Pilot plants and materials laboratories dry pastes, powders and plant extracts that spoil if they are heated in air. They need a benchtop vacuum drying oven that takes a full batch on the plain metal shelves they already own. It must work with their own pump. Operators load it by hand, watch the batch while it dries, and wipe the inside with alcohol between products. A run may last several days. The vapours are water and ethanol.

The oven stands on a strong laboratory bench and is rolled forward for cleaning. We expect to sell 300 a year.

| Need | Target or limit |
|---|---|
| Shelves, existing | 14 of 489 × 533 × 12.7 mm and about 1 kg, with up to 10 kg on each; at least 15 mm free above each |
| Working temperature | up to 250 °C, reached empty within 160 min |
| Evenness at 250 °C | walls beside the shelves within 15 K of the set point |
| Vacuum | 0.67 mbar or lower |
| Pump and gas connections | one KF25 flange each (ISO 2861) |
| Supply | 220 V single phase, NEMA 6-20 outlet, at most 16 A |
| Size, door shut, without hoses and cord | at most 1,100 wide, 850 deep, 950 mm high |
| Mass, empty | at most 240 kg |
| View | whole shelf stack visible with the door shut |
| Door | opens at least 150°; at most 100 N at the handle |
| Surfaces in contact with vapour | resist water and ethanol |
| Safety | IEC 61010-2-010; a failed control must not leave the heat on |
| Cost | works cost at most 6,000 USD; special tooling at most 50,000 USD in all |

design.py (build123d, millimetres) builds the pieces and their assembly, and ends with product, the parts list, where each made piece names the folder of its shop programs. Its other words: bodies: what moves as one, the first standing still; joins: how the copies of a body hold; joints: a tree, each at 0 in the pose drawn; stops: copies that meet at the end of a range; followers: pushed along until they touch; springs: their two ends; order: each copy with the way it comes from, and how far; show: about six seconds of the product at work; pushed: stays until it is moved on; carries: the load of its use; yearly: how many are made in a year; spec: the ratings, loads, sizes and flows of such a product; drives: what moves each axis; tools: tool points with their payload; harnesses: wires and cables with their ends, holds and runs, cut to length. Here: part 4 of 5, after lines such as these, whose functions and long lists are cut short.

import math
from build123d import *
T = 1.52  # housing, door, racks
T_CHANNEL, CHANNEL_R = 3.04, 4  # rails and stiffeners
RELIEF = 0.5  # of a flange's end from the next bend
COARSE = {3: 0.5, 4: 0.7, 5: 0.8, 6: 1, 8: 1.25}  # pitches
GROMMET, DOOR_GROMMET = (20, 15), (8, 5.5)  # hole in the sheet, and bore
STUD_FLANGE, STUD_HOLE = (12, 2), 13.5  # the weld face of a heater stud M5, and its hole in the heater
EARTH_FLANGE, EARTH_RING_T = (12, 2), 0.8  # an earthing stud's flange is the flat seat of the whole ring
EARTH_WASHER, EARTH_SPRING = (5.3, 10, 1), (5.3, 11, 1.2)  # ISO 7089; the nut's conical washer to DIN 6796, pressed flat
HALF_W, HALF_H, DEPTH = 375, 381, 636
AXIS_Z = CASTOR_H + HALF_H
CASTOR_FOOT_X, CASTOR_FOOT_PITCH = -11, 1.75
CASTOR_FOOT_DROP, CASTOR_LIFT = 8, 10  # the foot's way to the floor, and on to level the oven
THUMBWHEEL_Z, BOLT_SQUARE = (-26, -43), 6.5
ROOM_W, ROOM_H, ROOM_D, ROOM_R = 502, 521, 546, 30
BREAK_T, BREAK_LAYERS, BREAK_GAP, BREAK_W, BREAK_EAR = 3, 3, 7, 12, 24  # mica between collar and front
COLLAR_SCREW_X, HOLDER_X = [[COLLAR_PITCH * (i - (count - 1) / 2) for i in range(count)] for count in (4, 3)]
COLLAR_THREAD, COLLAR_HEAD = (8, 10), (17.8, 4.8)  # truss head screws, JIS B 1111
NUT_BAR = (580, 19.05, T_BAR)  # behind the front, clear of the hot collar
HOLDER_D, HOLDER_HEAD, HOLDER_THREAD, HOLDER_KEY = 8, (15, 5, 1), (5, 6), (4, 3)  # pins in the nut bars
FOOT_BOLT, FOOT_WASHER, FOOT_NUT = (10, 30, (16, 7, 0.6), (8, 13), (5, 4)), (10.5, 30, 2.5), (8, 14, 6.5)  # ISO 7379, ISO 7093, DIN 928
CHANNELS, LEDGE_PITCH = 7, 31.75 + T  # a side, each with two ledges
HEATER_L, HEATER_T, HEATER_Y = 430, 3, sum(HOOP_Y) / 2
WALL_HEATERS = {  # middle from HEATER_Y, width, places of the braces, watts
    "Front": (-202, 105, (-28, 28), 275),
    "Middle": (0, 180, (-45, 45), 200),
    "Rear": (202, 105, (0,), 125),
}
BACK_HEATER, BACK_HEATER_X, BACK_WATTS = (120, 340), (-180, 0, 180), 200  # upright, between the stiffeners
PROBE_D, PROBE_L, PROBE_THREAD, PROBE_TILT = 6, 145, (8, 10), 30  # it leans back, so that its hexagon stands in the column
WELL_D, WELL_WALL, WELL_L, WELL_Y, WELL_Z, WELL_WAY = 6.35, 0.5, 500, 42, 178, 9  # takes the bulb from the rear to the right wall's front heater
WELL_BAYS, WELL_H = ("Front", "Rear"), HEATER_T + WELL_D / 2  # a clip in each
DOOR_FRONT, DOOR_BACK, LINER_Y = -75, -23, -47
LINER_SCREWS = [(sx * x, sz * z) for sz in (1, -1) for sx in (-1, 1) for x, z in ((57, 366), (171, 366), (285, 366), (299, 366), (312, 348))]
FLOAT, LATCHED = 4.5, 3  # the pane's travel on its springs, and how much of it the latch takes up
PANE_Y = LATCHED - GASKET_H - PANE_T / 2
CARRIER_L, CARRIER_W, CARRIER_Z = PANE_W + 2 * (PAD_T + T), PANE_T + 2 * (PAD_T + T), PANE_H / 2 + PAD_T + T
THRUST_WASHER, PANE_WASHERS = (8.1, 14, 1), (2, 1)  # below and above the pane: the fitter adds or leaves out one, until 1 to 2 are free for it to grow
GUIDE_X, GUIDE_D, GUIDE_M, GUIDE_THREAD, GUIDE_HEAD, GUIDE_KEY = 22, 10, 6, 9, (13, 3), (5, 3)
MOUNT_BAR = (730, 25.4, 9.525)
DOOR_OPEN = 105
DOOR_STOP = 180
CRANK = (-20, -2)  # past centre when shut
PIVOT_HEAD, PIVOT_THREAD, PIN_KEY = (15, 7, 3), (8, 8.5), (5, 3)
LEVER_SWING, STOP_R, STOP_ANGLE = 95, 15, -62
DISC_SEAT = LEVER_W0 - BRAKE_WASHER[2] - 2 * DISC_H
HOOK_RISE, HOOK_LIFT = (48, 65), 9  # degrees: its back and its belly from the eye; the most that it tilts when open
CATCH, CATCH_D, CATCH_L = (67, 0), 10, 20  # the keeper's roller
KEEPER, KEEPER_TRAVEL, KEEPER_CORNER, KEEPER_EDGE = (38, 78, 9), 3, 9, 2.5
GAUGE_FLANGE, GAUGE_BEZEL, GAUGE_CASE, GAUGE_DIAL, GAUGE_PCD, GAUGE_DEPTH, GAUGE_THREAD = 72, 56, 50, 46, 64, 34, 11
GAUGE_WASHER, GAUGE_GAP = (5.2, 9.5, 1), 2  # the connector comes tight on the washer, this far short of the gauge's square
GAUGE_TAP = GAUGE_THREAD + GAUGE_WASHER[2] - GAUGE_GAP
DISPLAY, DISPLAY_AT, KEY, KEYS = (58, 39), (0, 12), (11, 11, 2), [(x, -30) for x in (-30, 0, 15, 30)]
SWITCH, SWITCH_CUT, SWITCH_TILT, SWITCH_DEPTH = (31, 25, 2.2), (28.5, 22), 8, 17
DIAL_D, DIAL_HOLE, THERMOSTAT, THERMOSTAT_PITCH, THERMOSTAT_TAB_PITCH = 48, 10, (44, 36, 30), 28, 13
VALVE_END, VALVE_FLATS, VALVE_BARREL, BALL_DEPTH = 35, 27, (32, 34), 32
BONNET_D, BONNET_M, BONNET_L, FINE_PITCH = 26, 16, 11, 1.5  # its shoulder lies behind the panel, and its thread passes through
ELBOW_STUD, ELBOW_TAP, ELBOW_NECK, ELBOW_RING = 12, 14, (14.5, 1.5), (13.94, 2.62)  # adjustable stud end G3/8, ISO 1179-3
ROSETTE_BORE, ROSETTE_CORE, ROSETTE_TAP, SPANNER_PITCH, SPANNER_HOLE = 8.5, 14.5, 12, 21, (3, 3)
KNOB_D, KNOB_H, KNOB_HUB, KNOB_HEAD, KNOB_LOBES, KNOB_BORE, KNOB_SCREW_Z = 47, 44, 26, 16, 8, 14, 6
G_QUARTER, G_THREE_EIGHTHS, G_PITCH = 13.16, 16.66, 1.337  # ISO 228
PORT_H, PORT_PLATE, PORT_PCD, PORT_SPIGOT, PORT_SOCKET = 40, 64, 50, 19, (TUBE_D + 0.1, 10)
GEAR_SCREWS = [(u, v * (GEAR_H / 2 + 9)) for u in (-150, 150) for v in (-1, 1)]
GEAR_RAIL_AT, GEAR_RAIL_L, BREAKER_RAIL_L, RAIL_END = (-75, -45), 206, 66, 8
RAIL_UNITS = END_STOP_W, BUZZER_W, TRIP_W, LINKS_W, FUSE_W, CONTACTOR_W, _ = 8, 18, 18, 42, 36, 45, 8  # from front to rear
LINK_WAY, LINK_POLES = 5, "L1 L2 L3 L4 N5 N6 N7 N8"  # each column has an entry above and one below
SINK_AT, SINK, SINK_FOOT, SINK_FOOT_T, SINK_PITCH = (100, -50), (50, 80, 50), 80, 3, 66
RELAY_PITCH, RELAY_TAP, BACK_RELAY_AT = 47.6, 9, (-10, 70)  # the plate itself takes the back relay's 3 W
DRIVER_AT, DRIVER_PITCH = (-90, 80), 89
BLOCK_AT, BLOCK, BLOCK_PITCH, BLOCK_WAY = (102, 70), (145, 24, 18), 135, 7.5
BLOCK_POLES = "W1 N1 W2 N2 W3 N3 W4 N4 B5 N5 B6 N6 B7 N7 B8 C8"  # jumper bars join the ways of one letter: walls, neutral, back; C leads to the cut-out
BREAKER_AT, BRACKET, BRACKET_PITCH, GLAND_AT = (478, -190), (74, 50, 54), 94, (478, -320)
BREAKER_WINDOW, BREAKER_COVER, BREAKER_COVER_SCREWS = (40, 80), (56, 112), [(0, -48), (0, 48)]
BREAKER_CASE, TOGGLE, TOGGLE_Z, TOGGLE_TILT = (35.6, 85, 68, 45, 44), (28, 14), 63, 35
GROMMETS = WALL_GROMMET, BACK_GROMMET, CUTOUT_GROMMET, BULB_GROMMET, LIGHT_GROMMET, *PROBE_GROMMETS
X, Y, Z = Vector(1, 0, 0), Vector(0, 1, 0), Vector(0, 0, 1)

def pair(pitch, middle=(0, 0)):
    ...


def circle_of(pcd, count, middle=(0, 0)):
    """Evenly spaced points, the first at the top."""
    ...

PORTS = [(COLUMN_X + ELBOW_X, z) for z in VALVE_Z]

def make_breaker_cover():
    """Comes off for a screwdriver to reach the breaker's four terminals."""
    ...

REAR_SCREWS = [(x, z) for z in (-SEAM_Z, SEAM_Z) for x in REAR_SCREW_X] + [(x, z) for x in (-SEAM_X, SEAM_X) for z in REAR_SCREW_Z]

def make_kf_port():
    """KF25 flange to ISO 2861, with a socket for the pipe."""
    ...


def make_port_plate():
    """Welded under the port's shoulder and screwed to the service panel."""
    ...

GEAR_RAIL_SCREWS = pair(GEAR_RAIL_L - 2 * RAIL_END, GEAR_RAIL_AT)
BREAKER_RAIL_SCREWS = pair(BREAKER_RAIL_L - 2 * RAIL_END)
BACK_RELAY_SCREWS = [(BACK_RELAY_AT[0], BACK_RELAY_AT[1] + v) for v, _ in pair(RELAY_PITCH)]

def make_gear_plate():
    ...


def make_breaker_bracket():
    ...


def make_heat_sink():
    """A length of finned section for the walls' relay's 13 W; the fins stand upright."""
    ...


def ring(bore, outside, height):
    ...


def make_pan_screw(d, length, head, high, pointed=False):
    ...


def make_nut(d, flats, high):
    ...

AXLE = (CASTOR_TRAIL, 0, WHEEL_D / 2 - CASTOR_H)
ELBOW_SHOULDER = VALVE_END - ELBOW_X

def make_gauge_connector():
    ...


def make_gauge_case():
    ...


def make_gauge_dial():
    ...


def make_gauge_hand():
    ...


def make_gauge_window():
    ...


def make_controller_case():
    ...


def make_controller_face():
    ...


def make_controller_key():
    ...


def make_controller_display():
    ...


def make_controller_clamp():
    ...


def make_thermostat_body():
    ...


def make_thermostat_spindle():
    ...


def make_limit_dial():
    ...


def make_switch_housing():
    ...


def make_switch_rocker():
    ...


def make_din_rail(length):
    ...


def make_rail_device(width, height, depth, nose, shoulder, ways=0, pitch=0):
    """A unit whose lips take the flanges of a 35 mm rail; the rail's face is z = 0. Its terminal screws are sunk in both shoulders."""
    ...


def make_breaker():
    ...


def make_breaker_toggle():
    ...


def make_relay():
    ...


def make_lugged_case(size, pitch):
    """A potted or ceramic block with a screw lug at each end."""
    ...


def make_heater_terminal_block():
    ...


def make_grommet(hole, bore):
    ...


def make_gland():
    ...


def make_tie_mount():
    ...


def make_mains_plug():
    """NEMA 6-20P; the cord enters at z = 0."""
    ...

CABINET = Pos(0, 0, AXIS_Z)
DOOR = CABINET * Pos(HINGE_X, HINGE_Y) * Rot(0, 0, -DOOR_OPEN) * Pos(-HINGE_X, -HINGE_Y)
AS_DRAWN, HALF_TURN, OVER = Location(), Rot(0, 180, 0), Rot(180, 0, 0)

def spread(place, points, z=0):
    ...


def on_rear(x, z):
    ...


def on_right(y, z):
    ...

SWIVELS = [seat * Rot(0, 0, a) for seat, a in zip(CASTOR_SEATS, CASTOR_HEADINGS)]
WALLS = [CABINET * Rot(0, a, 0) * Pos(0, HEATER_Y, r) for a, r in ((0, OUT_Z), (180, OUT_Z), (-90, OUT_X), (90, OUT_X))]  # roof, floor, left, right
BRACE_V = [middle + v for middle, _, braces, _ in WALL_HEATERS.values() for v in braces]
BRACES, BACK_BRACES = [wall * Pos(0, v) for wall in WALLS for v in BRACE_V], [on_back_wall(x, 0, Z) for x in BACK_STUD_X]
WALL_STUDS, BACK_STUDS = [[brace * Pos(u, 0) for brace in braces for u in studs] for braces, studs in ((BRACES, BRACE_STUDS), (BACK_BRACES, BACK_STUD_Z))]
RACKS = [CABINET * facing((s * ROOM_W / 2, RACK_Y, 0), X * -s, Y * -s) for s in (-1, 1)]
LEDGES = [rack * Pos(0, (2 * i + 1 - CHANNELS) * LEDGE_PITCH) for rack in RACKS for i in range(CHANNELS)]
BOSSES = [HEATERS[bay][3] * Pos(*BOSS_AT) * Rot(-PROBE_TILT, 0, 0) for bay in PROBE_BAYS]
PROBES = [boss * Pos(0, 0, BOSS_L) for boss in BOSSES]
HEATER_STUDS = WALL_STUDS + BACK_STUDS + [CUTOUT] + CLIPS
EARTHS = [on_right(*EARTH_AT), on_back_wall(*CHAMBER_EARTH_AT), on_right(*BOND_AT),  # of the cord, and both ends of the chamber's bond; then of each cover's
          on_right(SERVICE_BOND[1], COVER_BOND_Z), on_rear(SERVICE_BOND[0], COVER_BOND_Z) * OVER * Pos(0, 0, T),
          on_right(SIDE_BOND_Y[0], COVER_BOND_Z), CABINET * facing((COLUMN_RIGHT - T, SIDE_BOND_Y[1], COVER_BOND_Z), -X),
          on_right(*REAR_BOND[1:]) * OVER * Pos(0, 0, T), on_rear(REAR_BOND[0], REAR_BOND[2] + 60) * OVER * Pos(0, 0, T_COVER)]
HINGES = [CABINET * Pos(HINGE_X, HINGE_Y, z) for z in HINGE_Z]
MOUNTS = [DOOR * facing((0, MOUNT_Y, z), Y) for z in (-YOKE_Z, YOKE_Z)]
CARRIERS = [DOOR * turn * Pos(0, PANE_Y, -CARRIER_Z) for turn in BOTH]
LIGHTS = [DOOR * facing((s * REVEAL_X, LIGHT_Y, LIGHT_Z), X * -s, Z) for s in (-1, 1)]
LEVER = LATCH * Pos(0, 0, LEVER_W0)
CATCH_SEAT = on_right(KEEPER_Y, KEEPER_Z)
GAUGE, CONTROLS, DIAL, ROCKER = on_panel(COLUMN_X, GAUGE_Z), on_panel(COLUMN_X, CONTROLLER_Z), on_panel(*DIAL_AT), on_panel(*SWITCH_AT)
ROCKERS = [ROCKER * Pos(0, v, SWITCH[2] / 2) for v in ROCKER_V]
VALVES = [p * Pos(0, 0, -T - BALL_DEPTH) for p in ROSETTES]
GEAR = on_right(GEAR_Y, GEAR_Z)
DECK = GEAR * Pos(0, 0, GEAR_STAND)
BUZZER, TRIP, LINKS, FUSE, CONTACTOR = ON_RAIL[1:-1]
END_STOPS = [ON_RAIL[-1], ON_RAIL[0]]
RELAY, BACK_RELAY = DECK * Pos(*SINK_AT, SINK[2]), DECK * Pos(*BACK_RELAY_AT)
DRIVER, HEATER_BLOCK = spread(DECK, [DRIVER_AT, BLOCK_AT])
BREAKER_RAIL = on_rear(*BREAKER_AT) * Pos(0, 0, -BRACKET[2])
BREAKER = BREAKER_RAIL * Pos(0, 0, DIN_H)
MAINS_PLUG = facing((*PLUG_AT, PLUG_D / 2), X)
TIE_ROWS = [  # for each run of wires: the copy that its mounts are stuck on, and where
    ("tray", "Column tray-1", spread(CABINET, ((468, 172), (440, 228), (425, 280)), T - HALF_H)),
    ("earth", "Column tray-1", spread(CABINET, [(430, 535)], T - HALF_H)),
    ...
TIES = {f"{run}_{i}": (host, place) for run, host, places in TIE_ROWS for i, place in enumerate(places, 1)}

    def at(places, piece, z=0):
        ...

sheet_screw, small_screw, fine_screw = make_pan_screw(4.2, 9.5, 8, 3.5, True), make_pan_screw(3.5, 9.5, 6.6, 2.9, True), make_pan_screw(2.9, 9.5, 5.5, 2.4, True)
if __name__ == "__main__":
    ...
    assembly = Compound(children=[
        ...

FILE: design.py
        *at([on_rear(*p) for p in PORTS], make_kf_port()),  # KF port
        *at([on_rear(*p) for p in PORTS], make_port_plate()),  # Port plate
        *at([p for port in PORTS for p in spread(on_rear(*port), circle_of(PORT_PCD, 3))], sheet_screw, T_CHANNEL),  # Port screw

        GAUGE * make_gauge_case(),  # Gauge case-1
        GAUGE * make_gauge_dial(),  # Gauge dial-1
        GAUGE * make_gauge_hand(),  # Gauge hand-1
        GAUGE * make_gauge_window(),  # Gauge window-1
        GAUGE * OVER * Pos(0, 0, GAUGE_DEPTH + GAUGE_THREAD) * ring(*GAUGE_WASHER),  # Gauge washer-1
        GAUGE * OVER * Pos(0, 0, GAUGE_DEPTH + GAUGE_GAP) * make_gauge_connector(),  # Gauge connector-1
        *at(spread(GAUGE, circle_of(GAUGE_PCD, 3)), fine_screw, 2),  # Gauge screw
        CONTROLS * make_controller_case(),  # Controller case-1
        CONTROLS * Pos(0, 0, 5) * make_controller_face(),  # Controller face-1
        CONTROLS * Pos(*DISPLAY_AT, 5) * make_controller_display(),  # Controller display-1
        *at(spread(CONTROLS, KEYS), make_controller_key(), 5),  # Controller key
        CONTROLS * Pos(0, 0, -T) * make_controller_clamp(),  # Controller clamp-1
        DIAL * Pos(0, 0, -T) * make_thermostat_body(),  # Thermostat body-1
        DIAL * Pos(0, 0, -T) * make_thermostat_spindle(),  # Thermostat spindle-1
        *at(spread(DIAL, pair(THERMOSTAT_PITCH)), make_pan_screw(4, 6, 8, 3.1)),  # Thermostat screw
        DIAL * make_limit_dial(),  # Limit dial-1
        ROCKER * make_switch_housing(),  # Switch housing-1
        *at([p * Rot(0, -SWITCH_TILT, 0) for p in ROCKERS], make_switch_rocker()),  # Switch rocker

        GEAR * make_gear_plate(),  # Gear plate-1
        *at(spread(GEAR, GEAR_SCREWS, T), sheet_screw),  # Gear screw
        DECK * Pos(*GEAR_RAIL_AT) * make_din_rail(GEAR_RAIL_L),  # Gear rail-1
        BREAKER_RAIL * make_din_rail(BREAKER_RAIL_L),  # Breaker rail-1
        *at(spread(DECK, GEAR_RAIL_SCREWS) + spread(BREAKER_RAIL, BREAKER_RAIL_SCREWS), sheet_screw, 1),  # Rail screw
        CONTACTOR * make_rail_device(CONTACTOR_W, 85, 97, 51, 68, 3, 14),  # Contactor-1
        FUSE * make_rail_device(FUSE_W, 80, 60, 45, 40, 2, 18),  # Fuse holder-1
        BUZZER * make_rail_device(BUZZER_W, 80, 64, 45, 40, 2, 8),  # Buzzer-1
        TRIP * make_rail_device(TRIP_W, 80, 64, 45, 40, 3, 5.5),  # Trip relay-1
        LINKS * make_rail_device(LINKS_W, 56, 42, 36, 32, 8, LINK_WAY),  # Distribution block-1
        *at(END_STOPS, make_rail_device(END_STOP_W, 45, 30, 20, 20)),  # End stop
        DECK * Pos(*SINK_AT) * make_heat_sink(),  # Heat sink-1
        *at(spread(DECK, pair(SINK_PITCH, SINK_AT), SINK_FOOT_T), sheet_screw),  # Sink screw
        *at([RELAY, BACK_RELAY], make_relay()),  # Solid state relay
        *at([RELAY * Pos(0, v) for v, _ in pair(RELAY_PITCH)], make_pan_screw(4, 10, 8, 3.1), 3),  # Relay screw
        *at(spread(DECK, BACK_RELAY_SCREWS), sheet_screw, 3),  # Back relay screw
        DRIVER * make_lugged_case((98, 32, 22), DRIVER_PITCH),  # Light driver-1
        HEATER_BLOCK * make_heater_terminal_block(),  # Heater terminal block-1
        *at(spread(DRIVER, pair(DRIVER_PITCH)) + spread(HEATER_BLOCK, pair(BLOCK_PITCH)), small_screw, 3),  # Lug screw
        on_rear(*BREAKER_AT) * OVER * Pos(0, 0, T) * make_breaker_bracket(),  # Breaker bracket-1
        *at(spread(on_rear(*BREAKER_AT), pair(BRACKET_PITCH)), sheet_screw),  # Bracket screw
        BREAKER * make_breaker(),  # Breaker-1
        BREAKER * Pos(0, 0, TOGGLE_Z) * Rot(TOGGLE_TILT, 0, 0) * make_breaker_toggle(),  # Breaker toggle-1
        on_rear(*BREAKER_AT) * make_breaker_cover(),  # Breaker cover-1
        *at(spread(on_rear(*BREAKER_AT), BREAKER_COVER_SCREWS), sheet_screw, T),  # Breaker cover screw
        on_rear(*GLAND_AT) * make_gland(),  # Cord gland-1
        on_rear(*GLAND_AT) * OVER * Pos(0, 0, T) * make_nut(20, 26, 6),  # Gland nut-1
        *at([on_right(*p) for p in GROMMETS], make_grommet(*GROMMET)),  # Grommet
        *at([place for _, place in TIES.values()], make_tie_mount()),  # Tie mount
        MAINS_PLUG * make_mains_plug(),  # Mains plug-1
    ])


# The product
def spot(place, x=0, y=0, z=0):
    return [round(v, 4) for v in (place * Pos(x, y, z)).position]


def way(place, direction=Z):
    return [round(v, 6) for v in (place * Pos(direction)).position - place.position]


def names(piece, last, first=1):
    return [f"{piece}-{i}" for i in range(first, last + 1)]


def tie_mounts(*starts):
    return [f"Tie mount-{i}" for i, name in enumerate(TIES, 1) if name.startswith(starts)]


def made(material, finish, *pieces, **more):
    return {p: {"folder": p.lower().replace(" ", "_"), "material": material, "finish": finish, **more} for p in pieces}


def standard(name, *pieces, finish="stainless"):
    return {p: {"bought": name, "finish": finish} for p in pieces}


def bought(name, material, finish, grams, **more):
    return {"bought": name, "material": material, "finish": finish, "grams": grams, **more}


def thread(male, d, pitch, start, end):
    ends = [list(p) if isinstance(p, tuple) else [0, 0, p] for p in (start, end)]
    return {"male": male, "d": d, "pitch": pitch, "from": ends[0], "to": ends[1]}


def pin_thread(size, length):
    return [thread(True, size, COARSE[size], -2 * COARSE[size], -length)]


def joined(kind, base, *others):
    return [[other, base, kind] for other in others]


def put(copies, direction=None, travel=40):
    step = {"put": [copies] if isinstance(copies, str) else copies}
    return step if direction is None else {**step, "from": list(direction), "travel": travel}


def group(name, *steps):
    return {"group": name, "steps": list(steps)}


PAINT = "#dedad2 paint"
STAINLESS, FREE_CUTTING, MILD_STEEL, BRASS, EXTRUDED, MICA = "stainless steel 304", "stainless steel 303", "mild steel S235", "brass C360", "aluminium 6063-T6", "mica sheet"
PIN_STEEL = "stainless steel 420"  # the bar comes quenched and tempered, 1.4021+QT800
CASTOR_UNIT = "levelling castor, nylon wheel 50 x 28, plate 73 x 73, 82 high, 250 kg"
VALVE_UNIT = "stainless panel-mount ball valve G3/8, female, DN 10, PTFE seats and packing, vacuum to 60 bar"
GAUGE_UNIT = "oil-filled stainless vacuum gauge 50, front flange, -1 to 0 bar, G1/4"
CONTROLLER_UNIT = "panel PID temperature controller 96 x 96, LCD, 220 V 5 W, two loops with override, three Pt100 inputs, two 12 V outputs for SSR, alarm contact"
THERMOSTAT_UNIT = "capillary thermostat 50-300 C, 16 A, changeover contact, as over-temperature cut-out"
BREAKER_UNIT = "circuit breaker 2-pole C16 400 V"
SWITCH_UNIT = "green lit twin rocker switch 31 x 25, 2 x 1-pole, 16 A, 230 V"

PIECES = {
    **made("steel DC01", PAINT, "Wrapper", "Roof", "Floor", "Column front", "Column tray", "Rear cover", "Cover rib", "Service panel", "Side cover"),
    **made("steel DC01", PAINT, "Door skin", "Door stile", "Stile cap", "Door rail", "Door liner"),
    **made(MILD_STEEL, PAINT, "Base rail", "Hinge post", "Keeper post", "Backing plate", "Latch backing"),
    **made(MILD_STEEL, PAINT, "Mount bar", threads=[thread(False, GUIDE_M, 1, (u, 0, 0), (u, 0, -MOUNT_BAR[2])) for u in (-GUIDE_X, GUIDE_X)]),
    **made("galvanised steel DX51D", "zinc steel", "Gear plate", "Breaker bracket", "Breaker cover"),
    **made(STAINLESS, "stainless", "Chamber half", "Chamber back", "Cross stiffener", "Upright stiffener", "Back stiffener", "Lifting lug", "Chamber foot", "Ledge", "Sensor boss"),
    **made(STAINLESS, "stainless", "Collar", "Holder spring"),
    **made(MILD_STEEL, "zinc steel", "Nut bar", threads=[thread(False, size, COARSE[size], (x, 0, NUT_BAR[2]), (x, 0, 0)) for (size, _), xs in ((COLLAR_THREAD, COLLAR_SCREW_X), (HOLDER_THREAD, HOLDER_X)) for x in xs]),
    **made(FREE_CUTTING, "stainless", "Holder pin", threads=pin_thread(*HOLDER_THREAD)),
    **made(STAINLESS, "stainless", "Pane carrier", "Trunnion", "Hinge leaf", "Latch lever", "Latch hook"),
    **made(STAINLESS, "stainless", "Suction pipe", "Vent pipe", "Drop pipe", "Gauge pipe", "Port pipe", "KF port", "Port plate"),
    **made(STAINLESS, "stainless", "Latch base", threads=[thread(False, 8, 1.25, DISC_SEAT, 0)]),
    **made(STAINLESS, "stainless", "Keeper"),
    **made(FREE_CUTTING, "stainless", "Hinge pin"),
    **made("phosphor bronze", "nickel", "Crank pin", set=True),
    **made(PIN_STEEL, "stainless", "Guide pin", threads=[thread(True, GUIDE_M, 1, -2, -GUIDE_THREAD)]),
    **made(PIN_STEEL, "stainless", "Lever pivot", threads=pin_thread(*PIVOT_THREAD)),
    **made(PIN_STEEL, "stainless", "Keeper pin"),
    **made(BRASS, "chrome", "Valve rosette", threads=[thread(False, BONNET_M, FINE_PITCH, 0, ROSETTE_TAP)]),
    **made(BRASS, "nickel", "Yoke"),
    **made("spring steel", "blackened steel", "Pane spring"),
    **made(EXTRUDED, "aluminium", "Light channel", "Heat sink"),
    **made("FR4", "white plastic", "Light board"),
    **made(STAINLESS, "stainless", "Heater brace", "Back brace"),
    **made("stainless spring steel 301", "stainless", "Bulb clip", flexible=True),
    **made(MICA, "#b9b09a plastic", "Heat break"),
    **made("GPO-3 laminate", "#8c3324 plastic", "Runner"),
    **made("silicone", "#2a2d36 plastic", "Door gasket"),
    **made("silicone", "#1c2420 plastic", "Carrier pad"),
    **made("silicone", "white plastic", "Window tape", "Setting block"),
    **made("rubber NBR", "black rubber", "Lever grip"),

    **standard("TAPPING 4.2x9.5", "Rear screw", "Service screw", "Side screw", "Port screw", "Gear screw", "Rail screw", "Sink screw", "Back relay screw", "Bracket screw", "Breaker cover screw", finish="zinc steel"),
    **standard("TAPPING 4.2x19", "Runner screw", finish="zinc steel"),
    **standard("TAPPING 3.5x9.5", "Liner screw", "Lug screw"),
    **standard("TAPPING 2.9x9.5", "Light screw", "Gauge screw"),
    **standard("ISO4032 M6", "Castor nut", finish="zinc steel"),
    **standard("ISO7089 M5", "Earth washer"),
    **standard("ISO4026 M4x8", "Knob screw"),
    **standard("ISO10642 M5x12", "Hinge screw"),
    **standard("ISO4762 M5x16", "Latch screw", "Keeper screw"),
    **standard("ISO7045 M4x6", "Thermostat screw"),
    **standard("ISO7045 M4x10", "Relay screw"),
    **standard("DIN6799 6", "Hinge clip"),
    **standard("RIVET 3x15", "Grip rivet"),
    "Elbow seal": {"bought": "ORING 13.94x2.62", "material": "rubber FKM"},
    "Collar screw": bought("truss head screw M8 x 10, cross recess, JIS B 1111, A2", STAINLESS, "stainless", 9.5, threads=[thread(True, 8, 1.25, 0, -COLLAR_THREAD[1])]),
    "Heater stud": bought("large-flange weld stud M5 x 16, flange 12 x 2, A2", STAINLESS, "stainless", 3.6, threads=[thread(True, 5, 0.8, STUD_FLANGE[1] + 1, 16)]),
    "Earth stud": bought("earthing weld stud M5 x 16 with a contact flange 12 x 2, A2", STAINLESS, "stainless", 3.6, threads=[thread(True, 5, 0.8, EARTH_FLANGE[1] + 1, 16)]),
    "Earth nut": bought("hexagon nut M5 with a captive conical spring washer, A2", STAINLESS, "stainless", 2, threads=[thread(False, 5, 0.8, EARTH_SPRING[2], EARTH_SPRING[2] + 4.7)]),
    "Holder washer": bought("mica insulating washer 8.4 x 24 x 3", MICA, "#b9b09a plastic", 2.5),
    **{piece: bought("serrated flange nut M5, DIN 6923, A2", STAINLESS, "stainless", 2.1, threads=[thread(False, 5, 0.8, 0, 5)]) for piece in ("Heater nut", "Clip nut")},
    "Foot nut": bought("square weld nut M8, DIN 928, A2", STAINLESS, "stainless", 7.4, threads=[thread(False, 8, 1.25, 0, FOOT_NUT[2])]),
    "Foot bolt": bought("shoulder screw 10 x 30, M8, ISO 7379, 12.9", "alloy steel 12.9", "blackened steel", 32.7, threads=pin_thread(*FOOT_BOLT[3])),
    "Foot washer": bought("large or penny washer ISO7093 M10, 30 x 2.5, zinc steel", "zinc steel", "zinc steel", 12.2),
    "Collar pin": bought("slotted spring pin ISO 8752 4 x 16, stainless", STAINLESS, "stainless", 0.9),
    "Lever spring": bought("disc spring DIN 2093 A, 20 x 10.2 x 1.1, 1520 N", "spring steel 51CrV4", "blackened steel", 2),
    "Friction washer": bought("bronze thrust washer 10 x 20 x 1", "phosphor bronze", "phosphor bronze", 2.1),
    "Pivot washer": bought("bronze thrust washer 10 x 15 x 1", "phosphor bronze", "phosphor bronze", 0.85),
    "Keeper roller": bought("wrapped composite bush 8 x 10 x 20, stainless back", STAINLESS, "stainless", 4.2),
    **{piece: bought("bronze thrust washer 8 x 14 x 1", "phosphor bronze", "phosphor bronze", 0.9) for piece in ("Hinge washer", "Pane washer")},
    **{piece: bought("hardened dowel pin 6 m6 x 18, stainless C1, ISO 8734", PIN_STEEL, "stainless", 3.9) for piece in ("Lever stop", "Hook peg")},
    "Castor bolt": bought("carriage bolt M6 x 16, DIN 603, class 4.6, zinc plated", "zinc steel", "zinc steel", 6.2, threads=[thread(True, 6, 1, -5, -16)]),
    "Castor plate": bought(CASTOR_UNIT, "aluminium", PAINT, 170),
    "Castor body": bought(CASTOR_UNIT, "aluminium", PAINT, 330),
    "Castor wheel": bought(CASTOR_UNIT, "PA6", "black plastic", 55),
    "Castor foot": bought(CASTOR_UNIT, "zinc steel", "black rubber", 80, threads=[thread(True, 12, CASTOR_FOOT_PITCH, THUMBWHEEL_Z[0] + 5, -60)]),
    "Castor thumbwheel": bought(CASTOR_UNIT, "PA6", "#7a1c18 plastic", 20, threads=[thread(False, 12, CASTOR_FOOT_PITCH, *THUMBWHEEL_Z)]),
    "Sealing pane": bought("toughened glass 566 x 626 x 19, edges ground", "glass", "#c4dccf clear", 16800),
    "Outer pane": bought("toughened glass 600 x 610 x 5, edges ground", "glass", "clear", 4570),
    "Lever sleeve": bought("heat-shrink sleeve 24/8", "rubber", "black plastic", 4, flexible=True),
    **{piece: bought(f"silicate wool blanket 96 kg/m3, {size} x 76", "ceramic fibre", "#f0ece0 paint", grams)
       for piece, size, grams in (("Roof slab", "512 x 522", 1620), ("Left slab", "683 x 522", 2210), ("Right slab", "683 x 522", 2210), ("Back slab", "664 x 683", 2840))},
    "Collar packing": bought("silicate wool blanket 96 kg/m3, frame 600 x 614 x 9", "ceramic fibre", "#f0ece0 paint", 50),
    "Lagging band": bought("stainless banding 12 x 0.5 with buckle", STAINLESS, "stainless", 128, flexible=True),
    **{f"{bay} heater": bought(f"stainless-sheathed mica heating plate {HEATER_L} x {width}, 220 V {watts} W, nickel weld pins under a ceramic cap", STAINLESS, "stainless", grams)
       for (bay, (_, width, _, watts)), grams in zip(WALL_HEATERS.items(), (510, 860, 510))},
    "Back heater": bought(f"stainless-sheathed mica heating plate {BACK_HEATER[1]} x {BACK_HEATER[0]}, 220 V {BACK_WATTS} W, nickel weld pins under a ceramic cap", STAINLESS, "stainless", 465),
    "Temperature probe": bought("screw-in temperature probe Pt100, M8 nose, neck tube 6 x 145, glass-braid lead, 400 C", STAINLESS, "stainless", 28, threads=[thread(True, 8, 1.25, 0, -PROBE_THREAD[1])]),
    "Back probe": bought("temperature probe Pt100, sheath 6.35 x 50, glass-braid lead, 400 C", STAINLESS, "stainless", 7),
    "Bulb well": bought("closed-end stainless sensor pocket 6.35 x 0.5 x 500", STAINLESS, "stainless", 36),
    "Well clip": bought("split stainless retaining clip for a 2.5 capillary in a 6.35 pocket", STAINLESS, "stainless", 1.2),
    "Limit bulb": bought("sensing phial 5 x 65 on the thermostat's capillary", "copper", "copper", 16),
    "Back cutout": bought("ceramic bimetal disc thermostat as thermal cut-out, 270 C, opens when hot, 250 V 10 A, lug for M5, nickel weld pins", "ceramic steatite", "white plastic", 9),
    "Valve body": bought(VALVE_UNIT, "stainless steel 316", "stainless", 380, threads=[thread(True, BONNET_M, FINE_PITCH, BALL_DEPTH, BALL_DEPTH + BONNET_L),
                         *[thread(False, G_THREE_EIGHTHS, G_PITCH, (s * VALVE_END, 0, 0), (s * (VALVE_END - ELBOW_TAP), 0, 0)) for s in (-1, 1)]]),
    "Valve stem": bought(VALVE_UNIT, "stainless steel 316", "stainless", 43),
    "Elbow": bought("twin-ferrule positionable male elbow with lock nut, back-up washer and retaining ring, 1/2 in tube x G3/8", "stainless steel 316", "stainless", 125,
                    threads=[thread(True, G_THREE_EIGHTHS, G_PITCH, (ELBOW_SHOULDER - ELBOW_NECK[1], 0, 0), (ELBOW_SHOULDER - ELBOW_STUD, 0, 0))]),
    "Weld connector": bought("twin-ferrule weld connector, 1/2 in tube x 1/2 in pipe", "stainless steel 316", "stainless", 67),
    "Tee": bought("twin-ferrule reducing tee, 1/2 x 1/4 x 1/2 in tube", "stainless steel 316", "stainless", 160),
    "Gauge washer": bought("copper sealing washer 5.2 x 9.5 x 1 for a G1/4 gauge, EN 837-1", "copper", "copper", 0.45),
    "Gauge connector": bought("twin-ferrule female connector, 1/4 in tube x G1/4", "stainless steel 316", "stainless", 43, threads=[thread(False, G_QUARTER, G_PITCH, 0, GAUGE_TAP)]),
    **{piece: bought(f"lobed knob 47, bore 8, {colour}", "bakelite", finish, 52, threads=[thread(False, 4, 0.7, (0, -KNOB_HUB / 2, KNOB_SCREW_Z), (0, -4, KNOB_SCREW_Z))])
       for piece, colour, finish in (("Vacuum knob", "black", "black plastic"), ("Vent knob", "red", "#c0202a plastic"))},
    "Gauge case": bought(GAUGE_UNIT, STAINLESS, "chrome", 170, threads=[thread(True, G_QUARTER, G_PITCH, -GAUGE_DEPTH, -GAUGE_DEPTH - GAUGE_THREAD)]),
    "Gauge dial": bought(GAUGE_UNIT, "aluminium", "white paint", 2),
    "Gauge hand": bought(GAUGE_UNIT, "aluminium", "black paint", 0.2),
    "Gauge window": bought(GAUGE_UNIT, "PC", "clear", 4),
    "Controller case": bought(CONTROLLER_UNIT, "ABS V0", "grey plastic", 290),
    "Controller face": bought(CONTROLLER_UNIT, "PC", "#1c1e26 plastic", 6),
    "Controller display": bought(CONTROLLER_UNIT, "PC", "#2c3468 plastic", 3),
    "Controller key": bought(CONTROLLER_UNIT, "PC", "#6c7080 plastic", 0.3),
    "Controller clamp": bought("panel clip frame for a 96 x 96 instrument", "ABS V0", "grey plastic", 11),
    "Thermostat body": bought(THERMOSTAT_UNIT, "zinc steel", "zinc steel", 65, threads=[thread(False, 4, 0.7, (u, 0, 0), (u, 0, -6.5)) for u, _ in pair(THERMOSTAT_PITCH)]),
    "Thermostat spindle": bought(THERMOSTAT_UNIT, "zinc steel", "zinc steel", 5),
    "Limit dial": bought("thermostat dial knob 48 for shaft 6 mm D", "ABS", "black plastic", 12),
    "Switch housing": bought(SWITCH_UNIT, "PA6 V0", "black plastic", 11),
    "Switch rocker": bought(SWITCH_UNIT, "PC", "#0f7a66 plastic", 3),
    "Gear rail": bought("mounting rail EN 60715 35 x 7.5, 206 long", "zinc steel", "zinc steel", 72),
    "Breaker rail": bought("mounting rail EN 60715 35 x 7.5, 66 long", "zinc steel", "zinc steel", 24),
    "Breaker": bought(BREAKER_UNIT, "PA6-GF30 V0", "light grey plastic", 195),
    "Breaker toggle": bought(BREAKER_UNIT, "PA6-GF30 V0", "black plastic", 5),
    "Contactor": bought("contactor 3-pole 25 A, coil 220 V AC", "PA6-GF30 V0", "dark grey plastic", 360),
    "Fuse holder": bought("rail fuse holder 2-pole 10 x 38 with two fuses 2 A", "PA6-GF30 V0", "light grey plastic", 120),
    "Buzzer": bought("rail alarm buzzer 220 V 1 W", "PA6-GF30 V0", "light grey plastic", 60),
    "Trip relay": bought("rail relay, one make and one break contact 8 A, coil 220 V AC", "PA6-GF30 V0", "light grey plastic", 70),
    "Distribution block": bought("rail distribution terminal block, 2 poles of 8 ways, 500 V 24 A", "PA6-GF30 V0", "light grey plastic", 65),
    "End stop": bought("rail end clamp 8", "PA6 V0", "grey plastic", 7),
    "Solid state relay": bought("solid state relay 40 A 380 V AC, control 3 to 32 V DC, aluminium base", "aluminium", "black plastic", 103),
    "Light driver": bought("LED driver 220 V to 12 V SELV 12 W, short-circuit proof, screw terminals", "PC V0", "white plastic", 80),
    "Heater terminal block": bought("ceramic terminal block, 16 ways with three jumper bars, 450 V 32 A", "ceramic steatite", "white plastic", 145),
    "Cord gland": bought("cable gland M20 x 1.5, nylon, closed on a cord of 9", "PA6", "black plastic", 13, threads=[thread(True, 20, 1.5, 0, -9)]),
    "Gland nut": bought("gland locknut M20 x 1.5, nylon", "PA6", "black plastic", 2, threads=[thread(False, 20, 1.5, 0, 6)]),
    "Grommet": bought("silicone grommet for a 20 mm hole, 20 x 15, 1.5 mm panel", "silicone", "black rubber", 1.7, flexible=True),
    "Door grommet": bought("silicone grommet for an 8 mm hole, 8 x 5.5, 1.5 mm panel", "silicone", "white plastic", 0.2, flexible=True),
    "Tie mount": bought("self-adhesive cable tie mount 19 x 19", "PA6", "white plastic", 1),
    "Warning label": bought("self-adhesive aluminium warning label, hot surface, ISO 7010-W017, side 60, for 150 C", "aluminium", "#f4c20d paint", 2),
    "Mains plug": bought("moulded mains plug NEMA 6-20P, 250 V 20 A", "PVC", "black plastic", 60),
    "Light socket": bought("snap-in DC barrel socket 5.5 x 2.1, 12 V 2 A", "PA6", "black plastic", 3),
    "Light plug": bought("angled DC barrel plug 5.5 x 2.1", "PVC", "black plastic", 4),
}

SLABS = ROOF_SLAB, FLOOR_SLAB, LEFT_SLAB, RIGHT_SLAB = *names("Roof slab", 2), "Left slab-1", "Right slab-1"
STUD_SHEETS = {
    "Heater stud": [f"Chamber half-{1 + (p.position.Z > AXIS_Z)}" for p in WALL_STUDS] + ["Chamber back-1"] * (len(BACK_STUDS) + 2) + ["Chamber half-2"] * len(WELL_BAYS),
    "Earth stud": ["Wrapper-1", "Chamber back-1", "Wrapper-1", "Wrapper-1", "Service panel-1", "Wrapper-1", "Side cover-1", "Wrapper-1", "Rear cover-1"],
}

# Housing and door are spot-welded where sheets lap, and TIG-welded and ground at their corners.
# The chamber is TIG-welded from inside and dressed flush, and its stiffeners are stitched outside. Its seams are tested with helium before the ledges cover them.
# Lever pivot, guide pins, rosettes, castor nuts and the screws of hinges, latch and knobs are set with thread locker, which no join lists
JOINS = [
    *joined("weld", "Wrapper-1", "Roof-1", "Floor-1", "Column front-1", *names("Column tray", 2), "Backing plate-1", "Backing plate-2", "Backing plate-5"),
    *joined("weld", "Column front-1", *names("Column tray", 2)),
    *joined("weld", "Floor-1", *names("Base rail", 2)),
    *joined("weld", "Hinge post-1", "Wrapper-1", "Base rail-1", "Roof-1"),
    *joined("weld", "Keeper post-1", "Wrapper-1", "Base rail-2", "Roof-1"),
    *joined("weld", "Rear cover-1", *names("Cover rib", 2)),
    *joined("weld", "Chamber half-1", "Chamber half-2", "Chamber back-1", "Collar-1", *names("Cross stiffener", 4, 3), *names("Upright stiffener", 4)),
    *joined("weld", "Chamber half-2", "Chamber back-1", "Collar-1", *names("Cross stiffener", 2), *names("Upright stiffener", 4)),
    *[[f"Cross stiffener-{c + i}", f"Upright stiffener-{u + i}", "weld"] for i in (0, 1) for c in (1, 3) for u in (1, 3)],
    *[j for i in range(4) for j in joined("weld", f"Chamber foot-{i + 1}", f"Cross stiffener-{3 + i // 2}", f"Foot nut-{i + 1}")],
    *joined("weld", "Chamber back-1", *names("Back stiffener", 2), *names("Weld connector", 2)), *joined("weld", "Chamber half-2", *names("Sensor boss", len(BOSSES))),
    ["Bulb clip-1", "Back probe-1", "clamp"], *joined("clamp", "Bulb well-1", *names("Bulb clip", 3, 2)), *joined("clamp", "Well clip-1", "Bulb well-1", "Limit bulb-1"),
    *[[f"Lifting lug-{i}", f"Cross stiffener-{i}", "weld"] for i in (1, 2)], *joined("press", "Collar-1", *names("Collar pin", 2)),
    *[[f"{stud}-{i}", sheet, "weld"] for stud, sheets in STUD_SHEETS.items() for i, sheet in enumerate(sheets, 1)],  # with the stud gun
    *[[f"Ledge-{i}", f"Chamber half-{half}", "weld"] for i, p in enumerate(LEDGES, 1) for half, side in ((1, -1), (2, 1)) if side * (p.position.Z - AXIS_Z) > -LEDGE_PITCH],
    *[[band, side, "tie"] for band in names("Lagging band", 2) for side in SLABS[2:]],
    ["Door gasket-1", "Chamber half-1", "press"], ["Door gasket-1", "Chamber half-2", "press"],
    ["Warning label-1", "Wrapper-1", "glue"],  # self-adhesive
    *joined("weld", "Door skin-1", *names("Door stile", 2), *names("Stile cap", 4), *names("Door rail", 2), *names("Mount bar", 2), *names("Backing plate", 4, 3), "Latch backing-1"),
    *[[f"Stile cap-{i + 1}", f"Door stile-{1 + i // 2}", "weld"] for i in range(4)],
    *[[rail, stile, "weld"] for rail in names("Door rail", 2) for stile in names("Door stile", 2)],
    *[j for i in (1, 2) for j in ([f"Trunnion-{i}", f"Pane carrier-{i}", "weld"], [f"Carrier pad-{i}", f"Pane carrier-{i}", "glue"], [f"Carrier pad-{i}", "Sealing pane-1", "glue"])],  # neutral-curing silicone sealant
    *joined("glue", "Door skin-1", "Window tape-1", *names("Setting block", 2)), *joined("glue", "Outer pane-1", *names("Window tape", 2)),  # self-adhesive
    ["Light socket-1", "Wrapper-1", "snap"], ["Light socket-2", "Door skin-1", "snap"],
    *[[f"Light plug-{i}", f"Light socket-{i}", "press"] for i in (1, 2)],  # plugged, and held by the socket's contact spring
    ["Lever stop-1", "Latch base-1", "press"], ["Keeper pin-1", "Keeper-1", "press"],
    ["Lever sleeve-1", "Latch lever-1", "press"],  # shrunk on
    ["Crank pin-1", "Latch hook-1", "stake"], ["Hook peg-1", "Latch hook-1", "press"],
    *[j for i in (1, 2) for j in (*joined("weld", f"KF port-{i}", f"Port pipe-{i}", f"Port plate-{i}"), [f"Elbow-{2 * i}", f"Port pipe-{i}", "crimp"])],
    *joined("crimp", "Suction pipe-1", "Weld connector-1", "Elbow-1"),
    *joined("crimp", "Vent pipe-1", "Weld connector-2", "Tee-1"),
    *joined("crimp", "Drop pipe-1", "Tee-1", "Elbow-3"),
    *joined("crimp", "Gauge pipe-1", "Tee-1", "Gauge connector-1"),
    *joined("glue", "Controller case-1", "Controller face-1", "Controller display-1", *names("Controller key", len(KEYS))),  # parts of one bought unit
    ["Controller clamp-1", "Controller case-1", "clamp"], ["Limit dial-1", "Thermostat spindle-1", "press"], ["Switch housing-1", "Column front-1", "snap"],
    *joined("snap", "Gear rail-1", "Contactor-1", "Fuse holder-1", "Distribution block-1", "Trip relay-1", "Buzzer-1", *names("End stop", 2)),
    ["Breaker-1", "Breaker rail-1", "snap"],
    *[j for run, host, _ in TIE_ROWS for j in joined("glue", host, *tie_mounts(run))],
]

BODIES = {
    "cabinet": ["Wrapper-1"],
    "door": ["Door skin-1", *names("Door stile", 2), *names("Stile cap", 4), *names("Door rail", 2), *names("Mount bar", 2), *names("Backing plate", 4, 3), "Latch backing-1", *names("Window tape", 2), *names("Setting block", 2), "Outer pane-1",
             "Door liner-1", *names("Liner screw", len(LINER_SCREWS)), *names("Light channel", 2), *names("Light board", 2), *names("Light screw", 4), "Light socket-2", "Light plug-2", *names("Pane spring", 2),
             *names("Door grommet", 3), *names("Guide pin", 4), *names("Hinge leaf", 4, 3), *names("Hinge screw", 16, 9), "Latch base-1", *names("Latch screw", 3), "Lever stop-1", "Lever pivot-1",
             *names("Lever spring", 2), "Friction washer-1", "Pivot washer-1", *tie_mounts("door", "stile")],
    "yokes": names("Yoke", 2),
    "pane": ["Sealing pane-1", *names("Pane carrier", 2), *names("Carrier pad", 2), *names("Trunnion", 2), *names("Pane washer", sum(PANE_WASHERS))],
    "lever": ["Latch lever-1", "Lever sleeve-1", "Lever grip-1", "Grip rivet-1"],
    "hook": ["Latch hook-1", "Crank pin-1", "Hook peg-1"],
    "roller": ["Keeper roller-1"],
    **{f"{kind.lower()} spindle": [f"Valve stem-{i}", f"{kind} knob-1", f"Knob screw-{i}"] for i, kind in ((1, "Vacuum"), (2, "Vent"))},
    "gauge hand": ["Gauge hand-1"],
    "dial": ["Thermostat spindle-1", "Limit dial-1"],
    "power rocker": ["Switch rocker-1"],
    "lights rocker": ["Switch rocker-2"],
    "toggle": ["Breaker toggle-1"],
    **{f"castor {i}": [f"Castor body-{i}"] for i in range(1, 5)},
    **{f"wheel {i}": [f"Castor wheel-{i}"] for i in range(1, 5)},
    **{f"foot {i}": [f"Castor foot-{i}", f"Castor thumbwheel-{i}"] for i in range(1, 5)},
}

SWIVEL = math.degrees(math.asin((PANE_Y - CARRIER_W / 2 - LINER_Y) / (CARRIER_L / 2 - 2 * T - RELIEF)))  # until a carrier meets the liner
FOOT_TURN = 360 * (CASTOR_FOOT_DROP + CASTOR_LIFT) / CASTOR_FOOT_PITCH


def joint(name, kind, on, moves, place, axis=Z, **more):
    return {"name": name, "type": kind, "on": on, "moves": moves, "at": spot(place), "axis": way(place, axis), **more}

JOINTS = [
    joint("door", "hinge", "cabinet", "door", HINGES[0], range=[DOOR_OPEN - DOOR_STOP, DOOR_OPEN], after={"latch": LEVER_SWING}),
    joint("pane float", "slide", "door", "yokes", MOUNTS[0], -Z, range=[0, FLOAT]),
    joint("pane swivel", "hinge", "yokes", "pane", CARRIERS[0], range=[-SWIVEL, SWIVEL]),
    joint("latch", "hinge", "door", "lever", LEVER, -Z, range=[0, LEVER_SWING], holds_by=["Friction washer-1", "Latch lever-1"]),  # latched, the pane's springs also hold it past centre on its stop
    joint("hook", "hinge", "lever", "hook", LEVER * Pos(*CRANK), range=[-2, LEVER_SWING + HOOK_LIFT]),
    joint("roller", "hinge", "cabinet", "roller", CATCH_SEAT * Pos(0, 0, KEEPER[2] + CATCH_L / 2)),
    joint("vacuum valve", "hinge", "cabinet", "vacuum spindle", VALVES[0], range=[0, 90], holds_by=["Valve body-1", "Valve stem-1"]),
    joint("vent valve", "hinge", "cabinet", "vent spindle", VALVES[1], range=[0, 90], holds_by=["Valve body-2", "Valve stem-2"]),
    joint("gauge", "hinge", "cabinet", "gauge hand", GAUGE, range=[0, 270], holds_by="load"),
    joint("limit", "hinge", "cabinet", "dial", DIAL, -Z, range=[0, 270], holds_by=["Thermostat body-1", "Thermostat spindle-1"]),
    *[joint(name, "hinge", "cabinet", f"{name} rocker", ROCKERS[i], Y, range=[0, 2 * SWITCH_TILT], holds_by=["Switch housing-1", f"Switch rocker-{i + 1}"]) for i, name in enumerate(("power", "lights"))],
    joint("breaker", "hinge", "cabinet", "toggle", BREAKER * Pos(0, 0, TOGGLE_Z), -X, range=[0, 2 * TOGGLE_TILT], holds_by=["Breaker-1", "Breaker toggle-1"]),
    *[j for i, p in enumerate(SWIVELS, 1) for j in (
        joint(f"swivel {i}", "hinge", "cabinet", f"castor {i}", p),
        joint(f"roll {i}", "hinge", f"castor {i}", f"wheel {i}", p * Pos(*AXLE), Y),
        # In the castor it is the thumbwheel that turns, and the foot only slides and lifts the oven
        joint(f"level {i}", "screw", f"castor {i}", f"foot {i}", p * Pos(CASTOR_FOOT_X, 0, -55), -Z, pitch=CASTOR_FOOT_PITCH, range=[0, FOOT_TURN]))],
]

STOPS = [{"joint": name, "at": value, "between": [a, b]} for name, value, a, b in (
    ("door", DOOR_OPEN - DOOR_STOP, "Hinge leaf-3", "Hinge leaf-1"), ("door", DOOR_OPEN, "Sealing pane-1", "Door gasket-1"),
    ("pane float", 0, "Yoke-1", "Guide pin-1"), ("pane float", FLOAT, "Yoke-1", "Mount bar-1"),
    ("latch", 0, "Latch lever-1", "Lever stop-1"), ("latch", LEVER_SWING, "Latch lever-1", "Lever stop-1"))]

INWARD, LATCH_SIDE, HINGE_SIDE = way(DOOR, Y), way(DOOR, X), way(DOOR, -X)  # of the open door


def earth_steps(*studs):
    return [put(f"Earth {piece}-{i}", way(EARTHS[i - 1])) for i in studs for piece in ("washer", "nut")]


def valve_steps(i):
    ends = ((2 * i - 1, -X), (2 * i, X))
    return [
        *[group(f"elbow {k}", put(f"Elbow-{k}"), put(f"Elbow seal-{k}", -side)) for k, side in ends],
        group(f"valve {i}", put([f"Valve body-{i}", f"Valve stem-{i}"]), *[put(f"@elbow {k}", side) for k, side in ends]),
        {"put": [f"@valve {i}"], "path": [[0, 70, 0], [200, 0, 0]]}, put(f"Valve rosette-{i}", -Y, 50),
    ]


def share(piece, count, i):
    """The copies on wall i, where each wall has count of them."""
    return names(piece, count * i, count * (i - 1) + 1)


def heater_steps(i):
    layers = [f"{bay} heater-{i}" for bay in WALL_HEATERS], share("Heater brace", len(BRACE_V), i), share("Heater nut", 2 * len(BRACE_V), i)
    return [put(copies, way(WALLS[i - 1]), 100) for copies in layers]


ORDER = [
    # Housing
    put("Floor-1"), put(names("Base rail", 2), Z),
    group("wrapper", put("Wrapper-1"), put(names("Backing plate", 2), X), put("Hinge post-1", X), put("Backing plate-5", -X), put("Keeper post-1", -X),
          put([f"Earth stud-{i}" for i in (1, 3, 4, 6)], X), put("Earth stud-8", -X)),
    put("@wrapper", Z), put("Roof-1", Z), put(names("Column tray", 2), X), put("Column front-1", -Y, 140),
    *[put([f"Castor {part}-{i}" for part in ("plate", "body", "wheel", "foot", "thumbwheel")], -Z) for i in range(1, 5)],
    *[put([f"Castor nut-{4 * i + k}" for i in range(4) for k in ks], side, 30) for ks, side in (((1, 2), -X), ((3, 4), X))],
    {"put": names("Castor bolt", 16), "path": [[0, 0, 60], [0, DEPTH, 0]]}, put(names("Grommet", len(GROMMETS)), X),
    {"put": tie_mounts("tray", "earth"), "path": [[0, 0, 40], [180, 0, 0]]}, {"put": tie_mounts("bond"), "path": [[0, 0, -40], [180, 0, 0]]},
    put(tie_mounts("mains", "drive", "probe"), X, 180), {"put": tie_mounts("panel", "limit"), "path": [[0, 40, 0], [180, 0, 0]]},
    *[{"put": copies, "path": [list(out * 40), [0, DEPTH, 0]]} for copies, out in ((tie_mounts("drop"), -X), (tie_mounts("right", "floor", "left"), Z))], put("Light socket-1", -X), *earth_steps(8),

    # Chamber
    *[group(f"foot {i}", put(f"Chamber foot-{i}"), put(f"Foot nut-{i}", Z, 20)) for i in range(1, 5)],
    group("chamber", put("Chamber half-1"), put("Chamber half-2", Z), put("Chamber back-1", Y), put("Collar-1", -Y),
          put([*names("Weld connector", 2), "Earth stud-2", *names("Heater stud", len(HEATER_STUDS) - len(WELL_BAYS), len(WALL_STUDS) + 1)], Y), put(names("Back stiffener", 2), Y),
          *[put(share("Heater stud", 2 * len(BRACE_V), i), way(wall)) for i, wall in enumerate(WALLS, 1)],
          put(names("Heater stud", len(HEATER_STUDS))[-len(WELL_BAYS):] + names("Sensor boss", len(BOSSES)), X),
          put(names("Upright stiffener", 2), -X, 60), put(names("Upright stiffener", 4, 3), X, 60), put(names("Cross stiffener", 2), Z, 60), put(names("Cross stiffener", 4, 3), -Z, 60),
          put(names("Lifting lug", 2), Z), *[put(f"@foot {i}", -Z) for i in range(1, 5)],
          *[{"put": share("Ledge", CHANNELS, i), "path": [way(rack, Z * 40), [0, -ROOM_D, 0]]} for i, rack in enumerate(RACKS, 1)],
          *[step for i in range(1, 5) for step in heater_steps(i)],
          put(names("Back heater", 3), Y, 110), put(names("Back brace", len(BACK_BRACES)), Y), put(names("Heater nut", len(WALL_STUDS + BACK_STUDS), len(WALL_STUDS) + 1), Y),
          put("Back cutout-1", Y), put("Clip nut-4", Y), put("Bulb well-1", Y, WELL_L + 20), put(names("Bulb clip", 3, 2), X), put(names("Clip nut", 3, 2), X),
          *[put(slab_name, way(wall), 110) for slab_name, wall in zip(SLABS, WALLS)], put(names("Nut bar", 2), -Y),
          *[{"put": share(f"Holder {piece}", len(HOLDER_X), i), "path": [[0, 42, 0], way(WALLS[i - 1], Z * 50)]} for i in (1, 2) for piece in ("washer", "spring", "pin")],
          {"put": names("Lagging band", 2), "in_place": "wound"}, put(names("Collar pin", 2), -Y), *[put(layer, -Y) for layer in names("Heat break", BREAK_LAYERS)], put("Collar packing-1", -Y)),
    {"put": names("Runner", 2), "path": [[0, 0, 40], [0, DEPTH, 0]]}, put(names("Runner screw", 4), -Z), put("@chamber", Y, 680),
    put(names("Collar screw", 8), -Y), put(names("Foot washer", 4), -Z), put(names("Foot bolt", 4), -Z, 45),
    *earth_steps(2),

    # Column
    *valve_steps(1), *valve_steps(2),
    put(["Vacuum knob-1", "Vent knob-1"], -Y), put(names("Knob screw", 2), -Z, 20),
    put(["Gauge case-1", "Gauge dial-1", "Gauge hand-1", "Gauge window-1"], -Y, 60), put(names("Gauge screw", 3), -Y), put("Gauge washer-1", Y), put("Gauge connector-1", Y),
    put(["Controller case-1", "Controller face-1", "Controller display-1", *names("Controller key", len(KEYS))], -Y, 100), put("Controller clamp-1", Y, 100),
    put(["Thermostat body-1", "Thermostat spindle-1"], Y), put(names("Thermostat screw", 2), -Y), put("Limit dial-1", -Y), put(["Switch housing-1", *names("Switch rocker", 2)], -Y),
    put(names("Temperature probe", len(PROBES)), way(PROBES[0]), PROBE_L), put("Limit bulb-1", Y, WELL_L + 20), put("Well clip-1", Y), put("Back probe-1", Y), put("Bulb clip-1", Y), put("Clip nut-1", Y),
    group("gear", put("Gear plate-1"), put(["Gear rail-1", "Heat sink-1", "Light driver-1", "Heater terminal block-1", *tie_mounts("load")], X),
          put([*names("Rail screw", 2), *names("Sink screw", 2), *names("Lug screw", 4)], X, 60), put(names("Solid state relay", 2), X), put(names("Relay screw", 2) + names("Back relay screw", 2), X),
          *[put(unit, X, 110) for unit in ("End stop-1", "Contactor-1", "Fuse holder-1", "Distribution block-1", "Trip relay-1", "Buzzer-1", "End stop-2")]),
    put("@gear", X, 180), put(names("Gear screw", 4), X), *earth_steps(3, 4, 6),
    group("vent line", put("Tee-1"), put("Vent pipe-1", Y), put("Drop pipe-1", -Z), put("Gauge pipe-1", -Y)), put("@vent line", Y, 520), put("Suction pipe-1", Y, 520),

    # Covers. Each is held off while its earth ring goes under the nut that comes with it
    group("breaker", put("Breaker bracket-1"), put("Breaker rail-1", Y, 60), put(names("Rail screw", 4, 3), Y, 70), put(["Breaker-1", "Breaker toggle-1"], Y, 60)),
    group("service panel", put("Service panel-1"), put("Earth stud-5", -Y), *earth_steps(5), put("@breaker", -Y, 60), put(names("Bracket screw", 2), Y), put("Cord gland-1", Y), put("Gland nut-1", -Y)),
    put("@service panel", Y, 80), put(names("Service screw", 4), Y), put("Mains plug-1", Y), *earth_steps(1), put("Breaker cover-1", Y), put(names("Breaker cover screw", 2), Y),
    *[s for i in (1, 2) for s in (group(f"port {i}", put(f"KF port-{i}"), put(f"Port plate-{i}", -Y), put(f"Port pipe-{i}", -Y)), put(f"@port {i}", Y, 520))],
    put(names("Port screw", 6), Y, 50), put("Back slab-1", Y, 110),
    group("rear cover", put("Rear cover-1"), put([*names("Cover rib", 2), "Earth stud-9"], -Y), *earth_steps(9)), put("@rear cover", Y), put(names("Rear screw", len(REAR_SCREWS)), Y),
    group("side cover", put("Side cover-1"), put("Earth stud-7", -X), *earth_steps(7)), put("@side cover", X), put(names("Side screw", 6), X), put("Door gasket-1", -Y), put("Warning label-1", -Y),
    group("catch", put("Keeper pin-1"), put("Keeper roller-1", -X)), group("keeper", put("Keeper-1"), put("@catch", X, 20)), put("@keeper", X), put(names("Keeper screw", 4), X),

    # Door
    *[group(f"carrier {i}", put(f"Pane carrier-{i}"), put(f"Trunnion-{i}", Z * s), put(f"Carrier pad-{i}", Z * -s)) for i, s in ((1, -1), (2, 1))],
    group("pane", put("Sealing pane-1"), put("@carrier 1", -Z), put("@carrier 2", Z), put("Pane washer-1", -Z), put("Pane washer-2", -Z), put("Pane washer-3", Z), put("Yoke-1", -Z), put("Yoke-2", Z)),
    group("hook", put("Latch hook-1"), put("Hook peg-1", HINGE_SIDE)),
    group("lever", put("Latch lever-1"), {"put": ["Lever sleeve-1"], "in_place": "threaded"}, put("Lever grip-1", -Z, 90), put("Grip rivet-1", LATCH_SIDE), put("Crank pin-1", HINGE_SIDE), put("@hook", LATCH_SIDE)),
    group("liner", put("Door liner-1"), *[put(copies, way(light)) for i, light in enumerate(LIGHTS, 1) for copies in (f"Door grommet-{i}", f"Light channel-{i}", f"Light board-{i}", names("Light screw", 2 * i, 2 * i - 1))]),
    group("door", put("Door skin-1"), put([*names("Backing plate", 4, 3), "Latch backing-1"], INWARD, 60), put(names("Mount bar", 2), INWARD, 60), put(names("Door stile", 2), INWARD, 60), put(names("Door rail", 2), INWARD, 60),
          put(["Stile cap-1", "Stile cap-4"], -Z), put(["Stile cap-2", "Stile cap-3"], Z), put(tie_mounts("door"), INWARD, 60), put(tie_mounts("stile"), HINGE_SIDE), put("Light socket-2", HINGE_SIDE), put("Door grommet-3", LATCH_SIDE),
          put("Window tape-1", INWARD, 60), put(names("Setting block", 2), INWARD, 60), put("Outer pane-1", INWARD, 60), put("Window tape-2", INWARD, 60), put("@liner", INWARD, 60), put(names("Liner screw", len(LINER_SCREWS)), INWARD),
          put(names("Pane spring", 2), INWARD, 60), put("@pane", INWARD, 60), put(names("Guide pin", 4), INWARD, 70),
          put("Latch base-1", LATCH_SIDE), put([*names("Latch screw", 3), "Lever stop-1"], LATCH_SIDE),
          *[put(copy, LATCH_SIDE) for copy in (*names("Lever spring", 2), "Friction washer-1", "@lever", "Pivot washer-1", "Lever pivot-1")]),
    *[s for i in (1, 2) for s in (
        group(f"hinge {i}", put(f"Hinge leaf-{i}"), put(names("Hinge washer", 2 * i, 2 * i - 1), -X), put(f"Hinge leaf-{i + 2}", way(DOOR, -Y)), put(f"Hinge pin-{i}", Z, 90), put(f"Hinge clip-{i}", -X, 20)), put(f"@hinge {i}", -X))],
    put(names("Hinge screw", 8), -X, 15), put("@door", LATCH_SIDE, 60), put(names("Hinge screw", 16, 9), HINGE_SIDE, 15),
    put("Light plug-1", -X, 15), put("Light plug-2", HINGE_SIDE, 15),
]


def point(x, y, z):
    return spot(CABINET, x, y, z)


def terminals(on, by, place, out, /, **pins):
    """An end whose pins and way out are given in the unit's own frame."""
    middle = sum((Vector(p) for p in pins.values()), Vector()) / len(pins)
    return {"on": on, "by": by, "at": spot(place, *middle), "out": way(place, out), "pins": {name: spot(place, *p) for name, p in pins.items()}}


def row(labels, pitch, v, w, middle=0):
    labels = labels.split()
    return {name: (middle + pitch * (i - (len(labels) - 1) / 2), v, w) for i, name in enumerate(labels)}


def ways(labels, poles, pitch, v, w):
    """The named ways of a block, each where its pole lies."""
    return {name: row(poles, pitch, v, w)[name] for name in labels.split()}


def link_pins(side, labels):
    return terminals("Distribution block-1", "ferrule", LINKS, Y * side, **ways(labels, LINK_POLES, LINK_WAY, 28 * side, 18))


def block_pins(side, labels):
    return terminals("Heater terminal block-1", "ferrule", HEATER_BLOCK, Y * side, **ways(labels, BLOCK_POLES, BLOCK_WAY, side * BLOCK[1] / 2, 9))


def relay_pins(i, side, labels):
    return terminals(f"Solid state relay-{i}", "ferrule", (RELAY, BACK_RELAY)[i - 1], Y * side, **row(labels, 25.4, 28 * side, 17.5))


def earth_ring(i, out):
    return {"on": f"Earth stud-{i}", "by": "ring M5", "at": spot(EARTHS[i - 1], z=EARTH_FLANGE[1]), "out": list(out), "row": way(EARTHS[i - 1])}


def cover_earth(name, stud, outs, after, *via, **holds):
    """A bond from that stud on the cabinet to the next one, on a cover."""
    return {"name": f"{name} earth", "after": after, "ends": {"cabinet": earth_ring(stud, outs[0]), "cover": earth_ring(stud + 1, outs[1])},
            "holds": holds, "runs": [["cabinet", *via, "cover"]], "wires": [["PE", "cabinet.1", "cover.1", f"{HEAVY} flex green-yellow"]]}
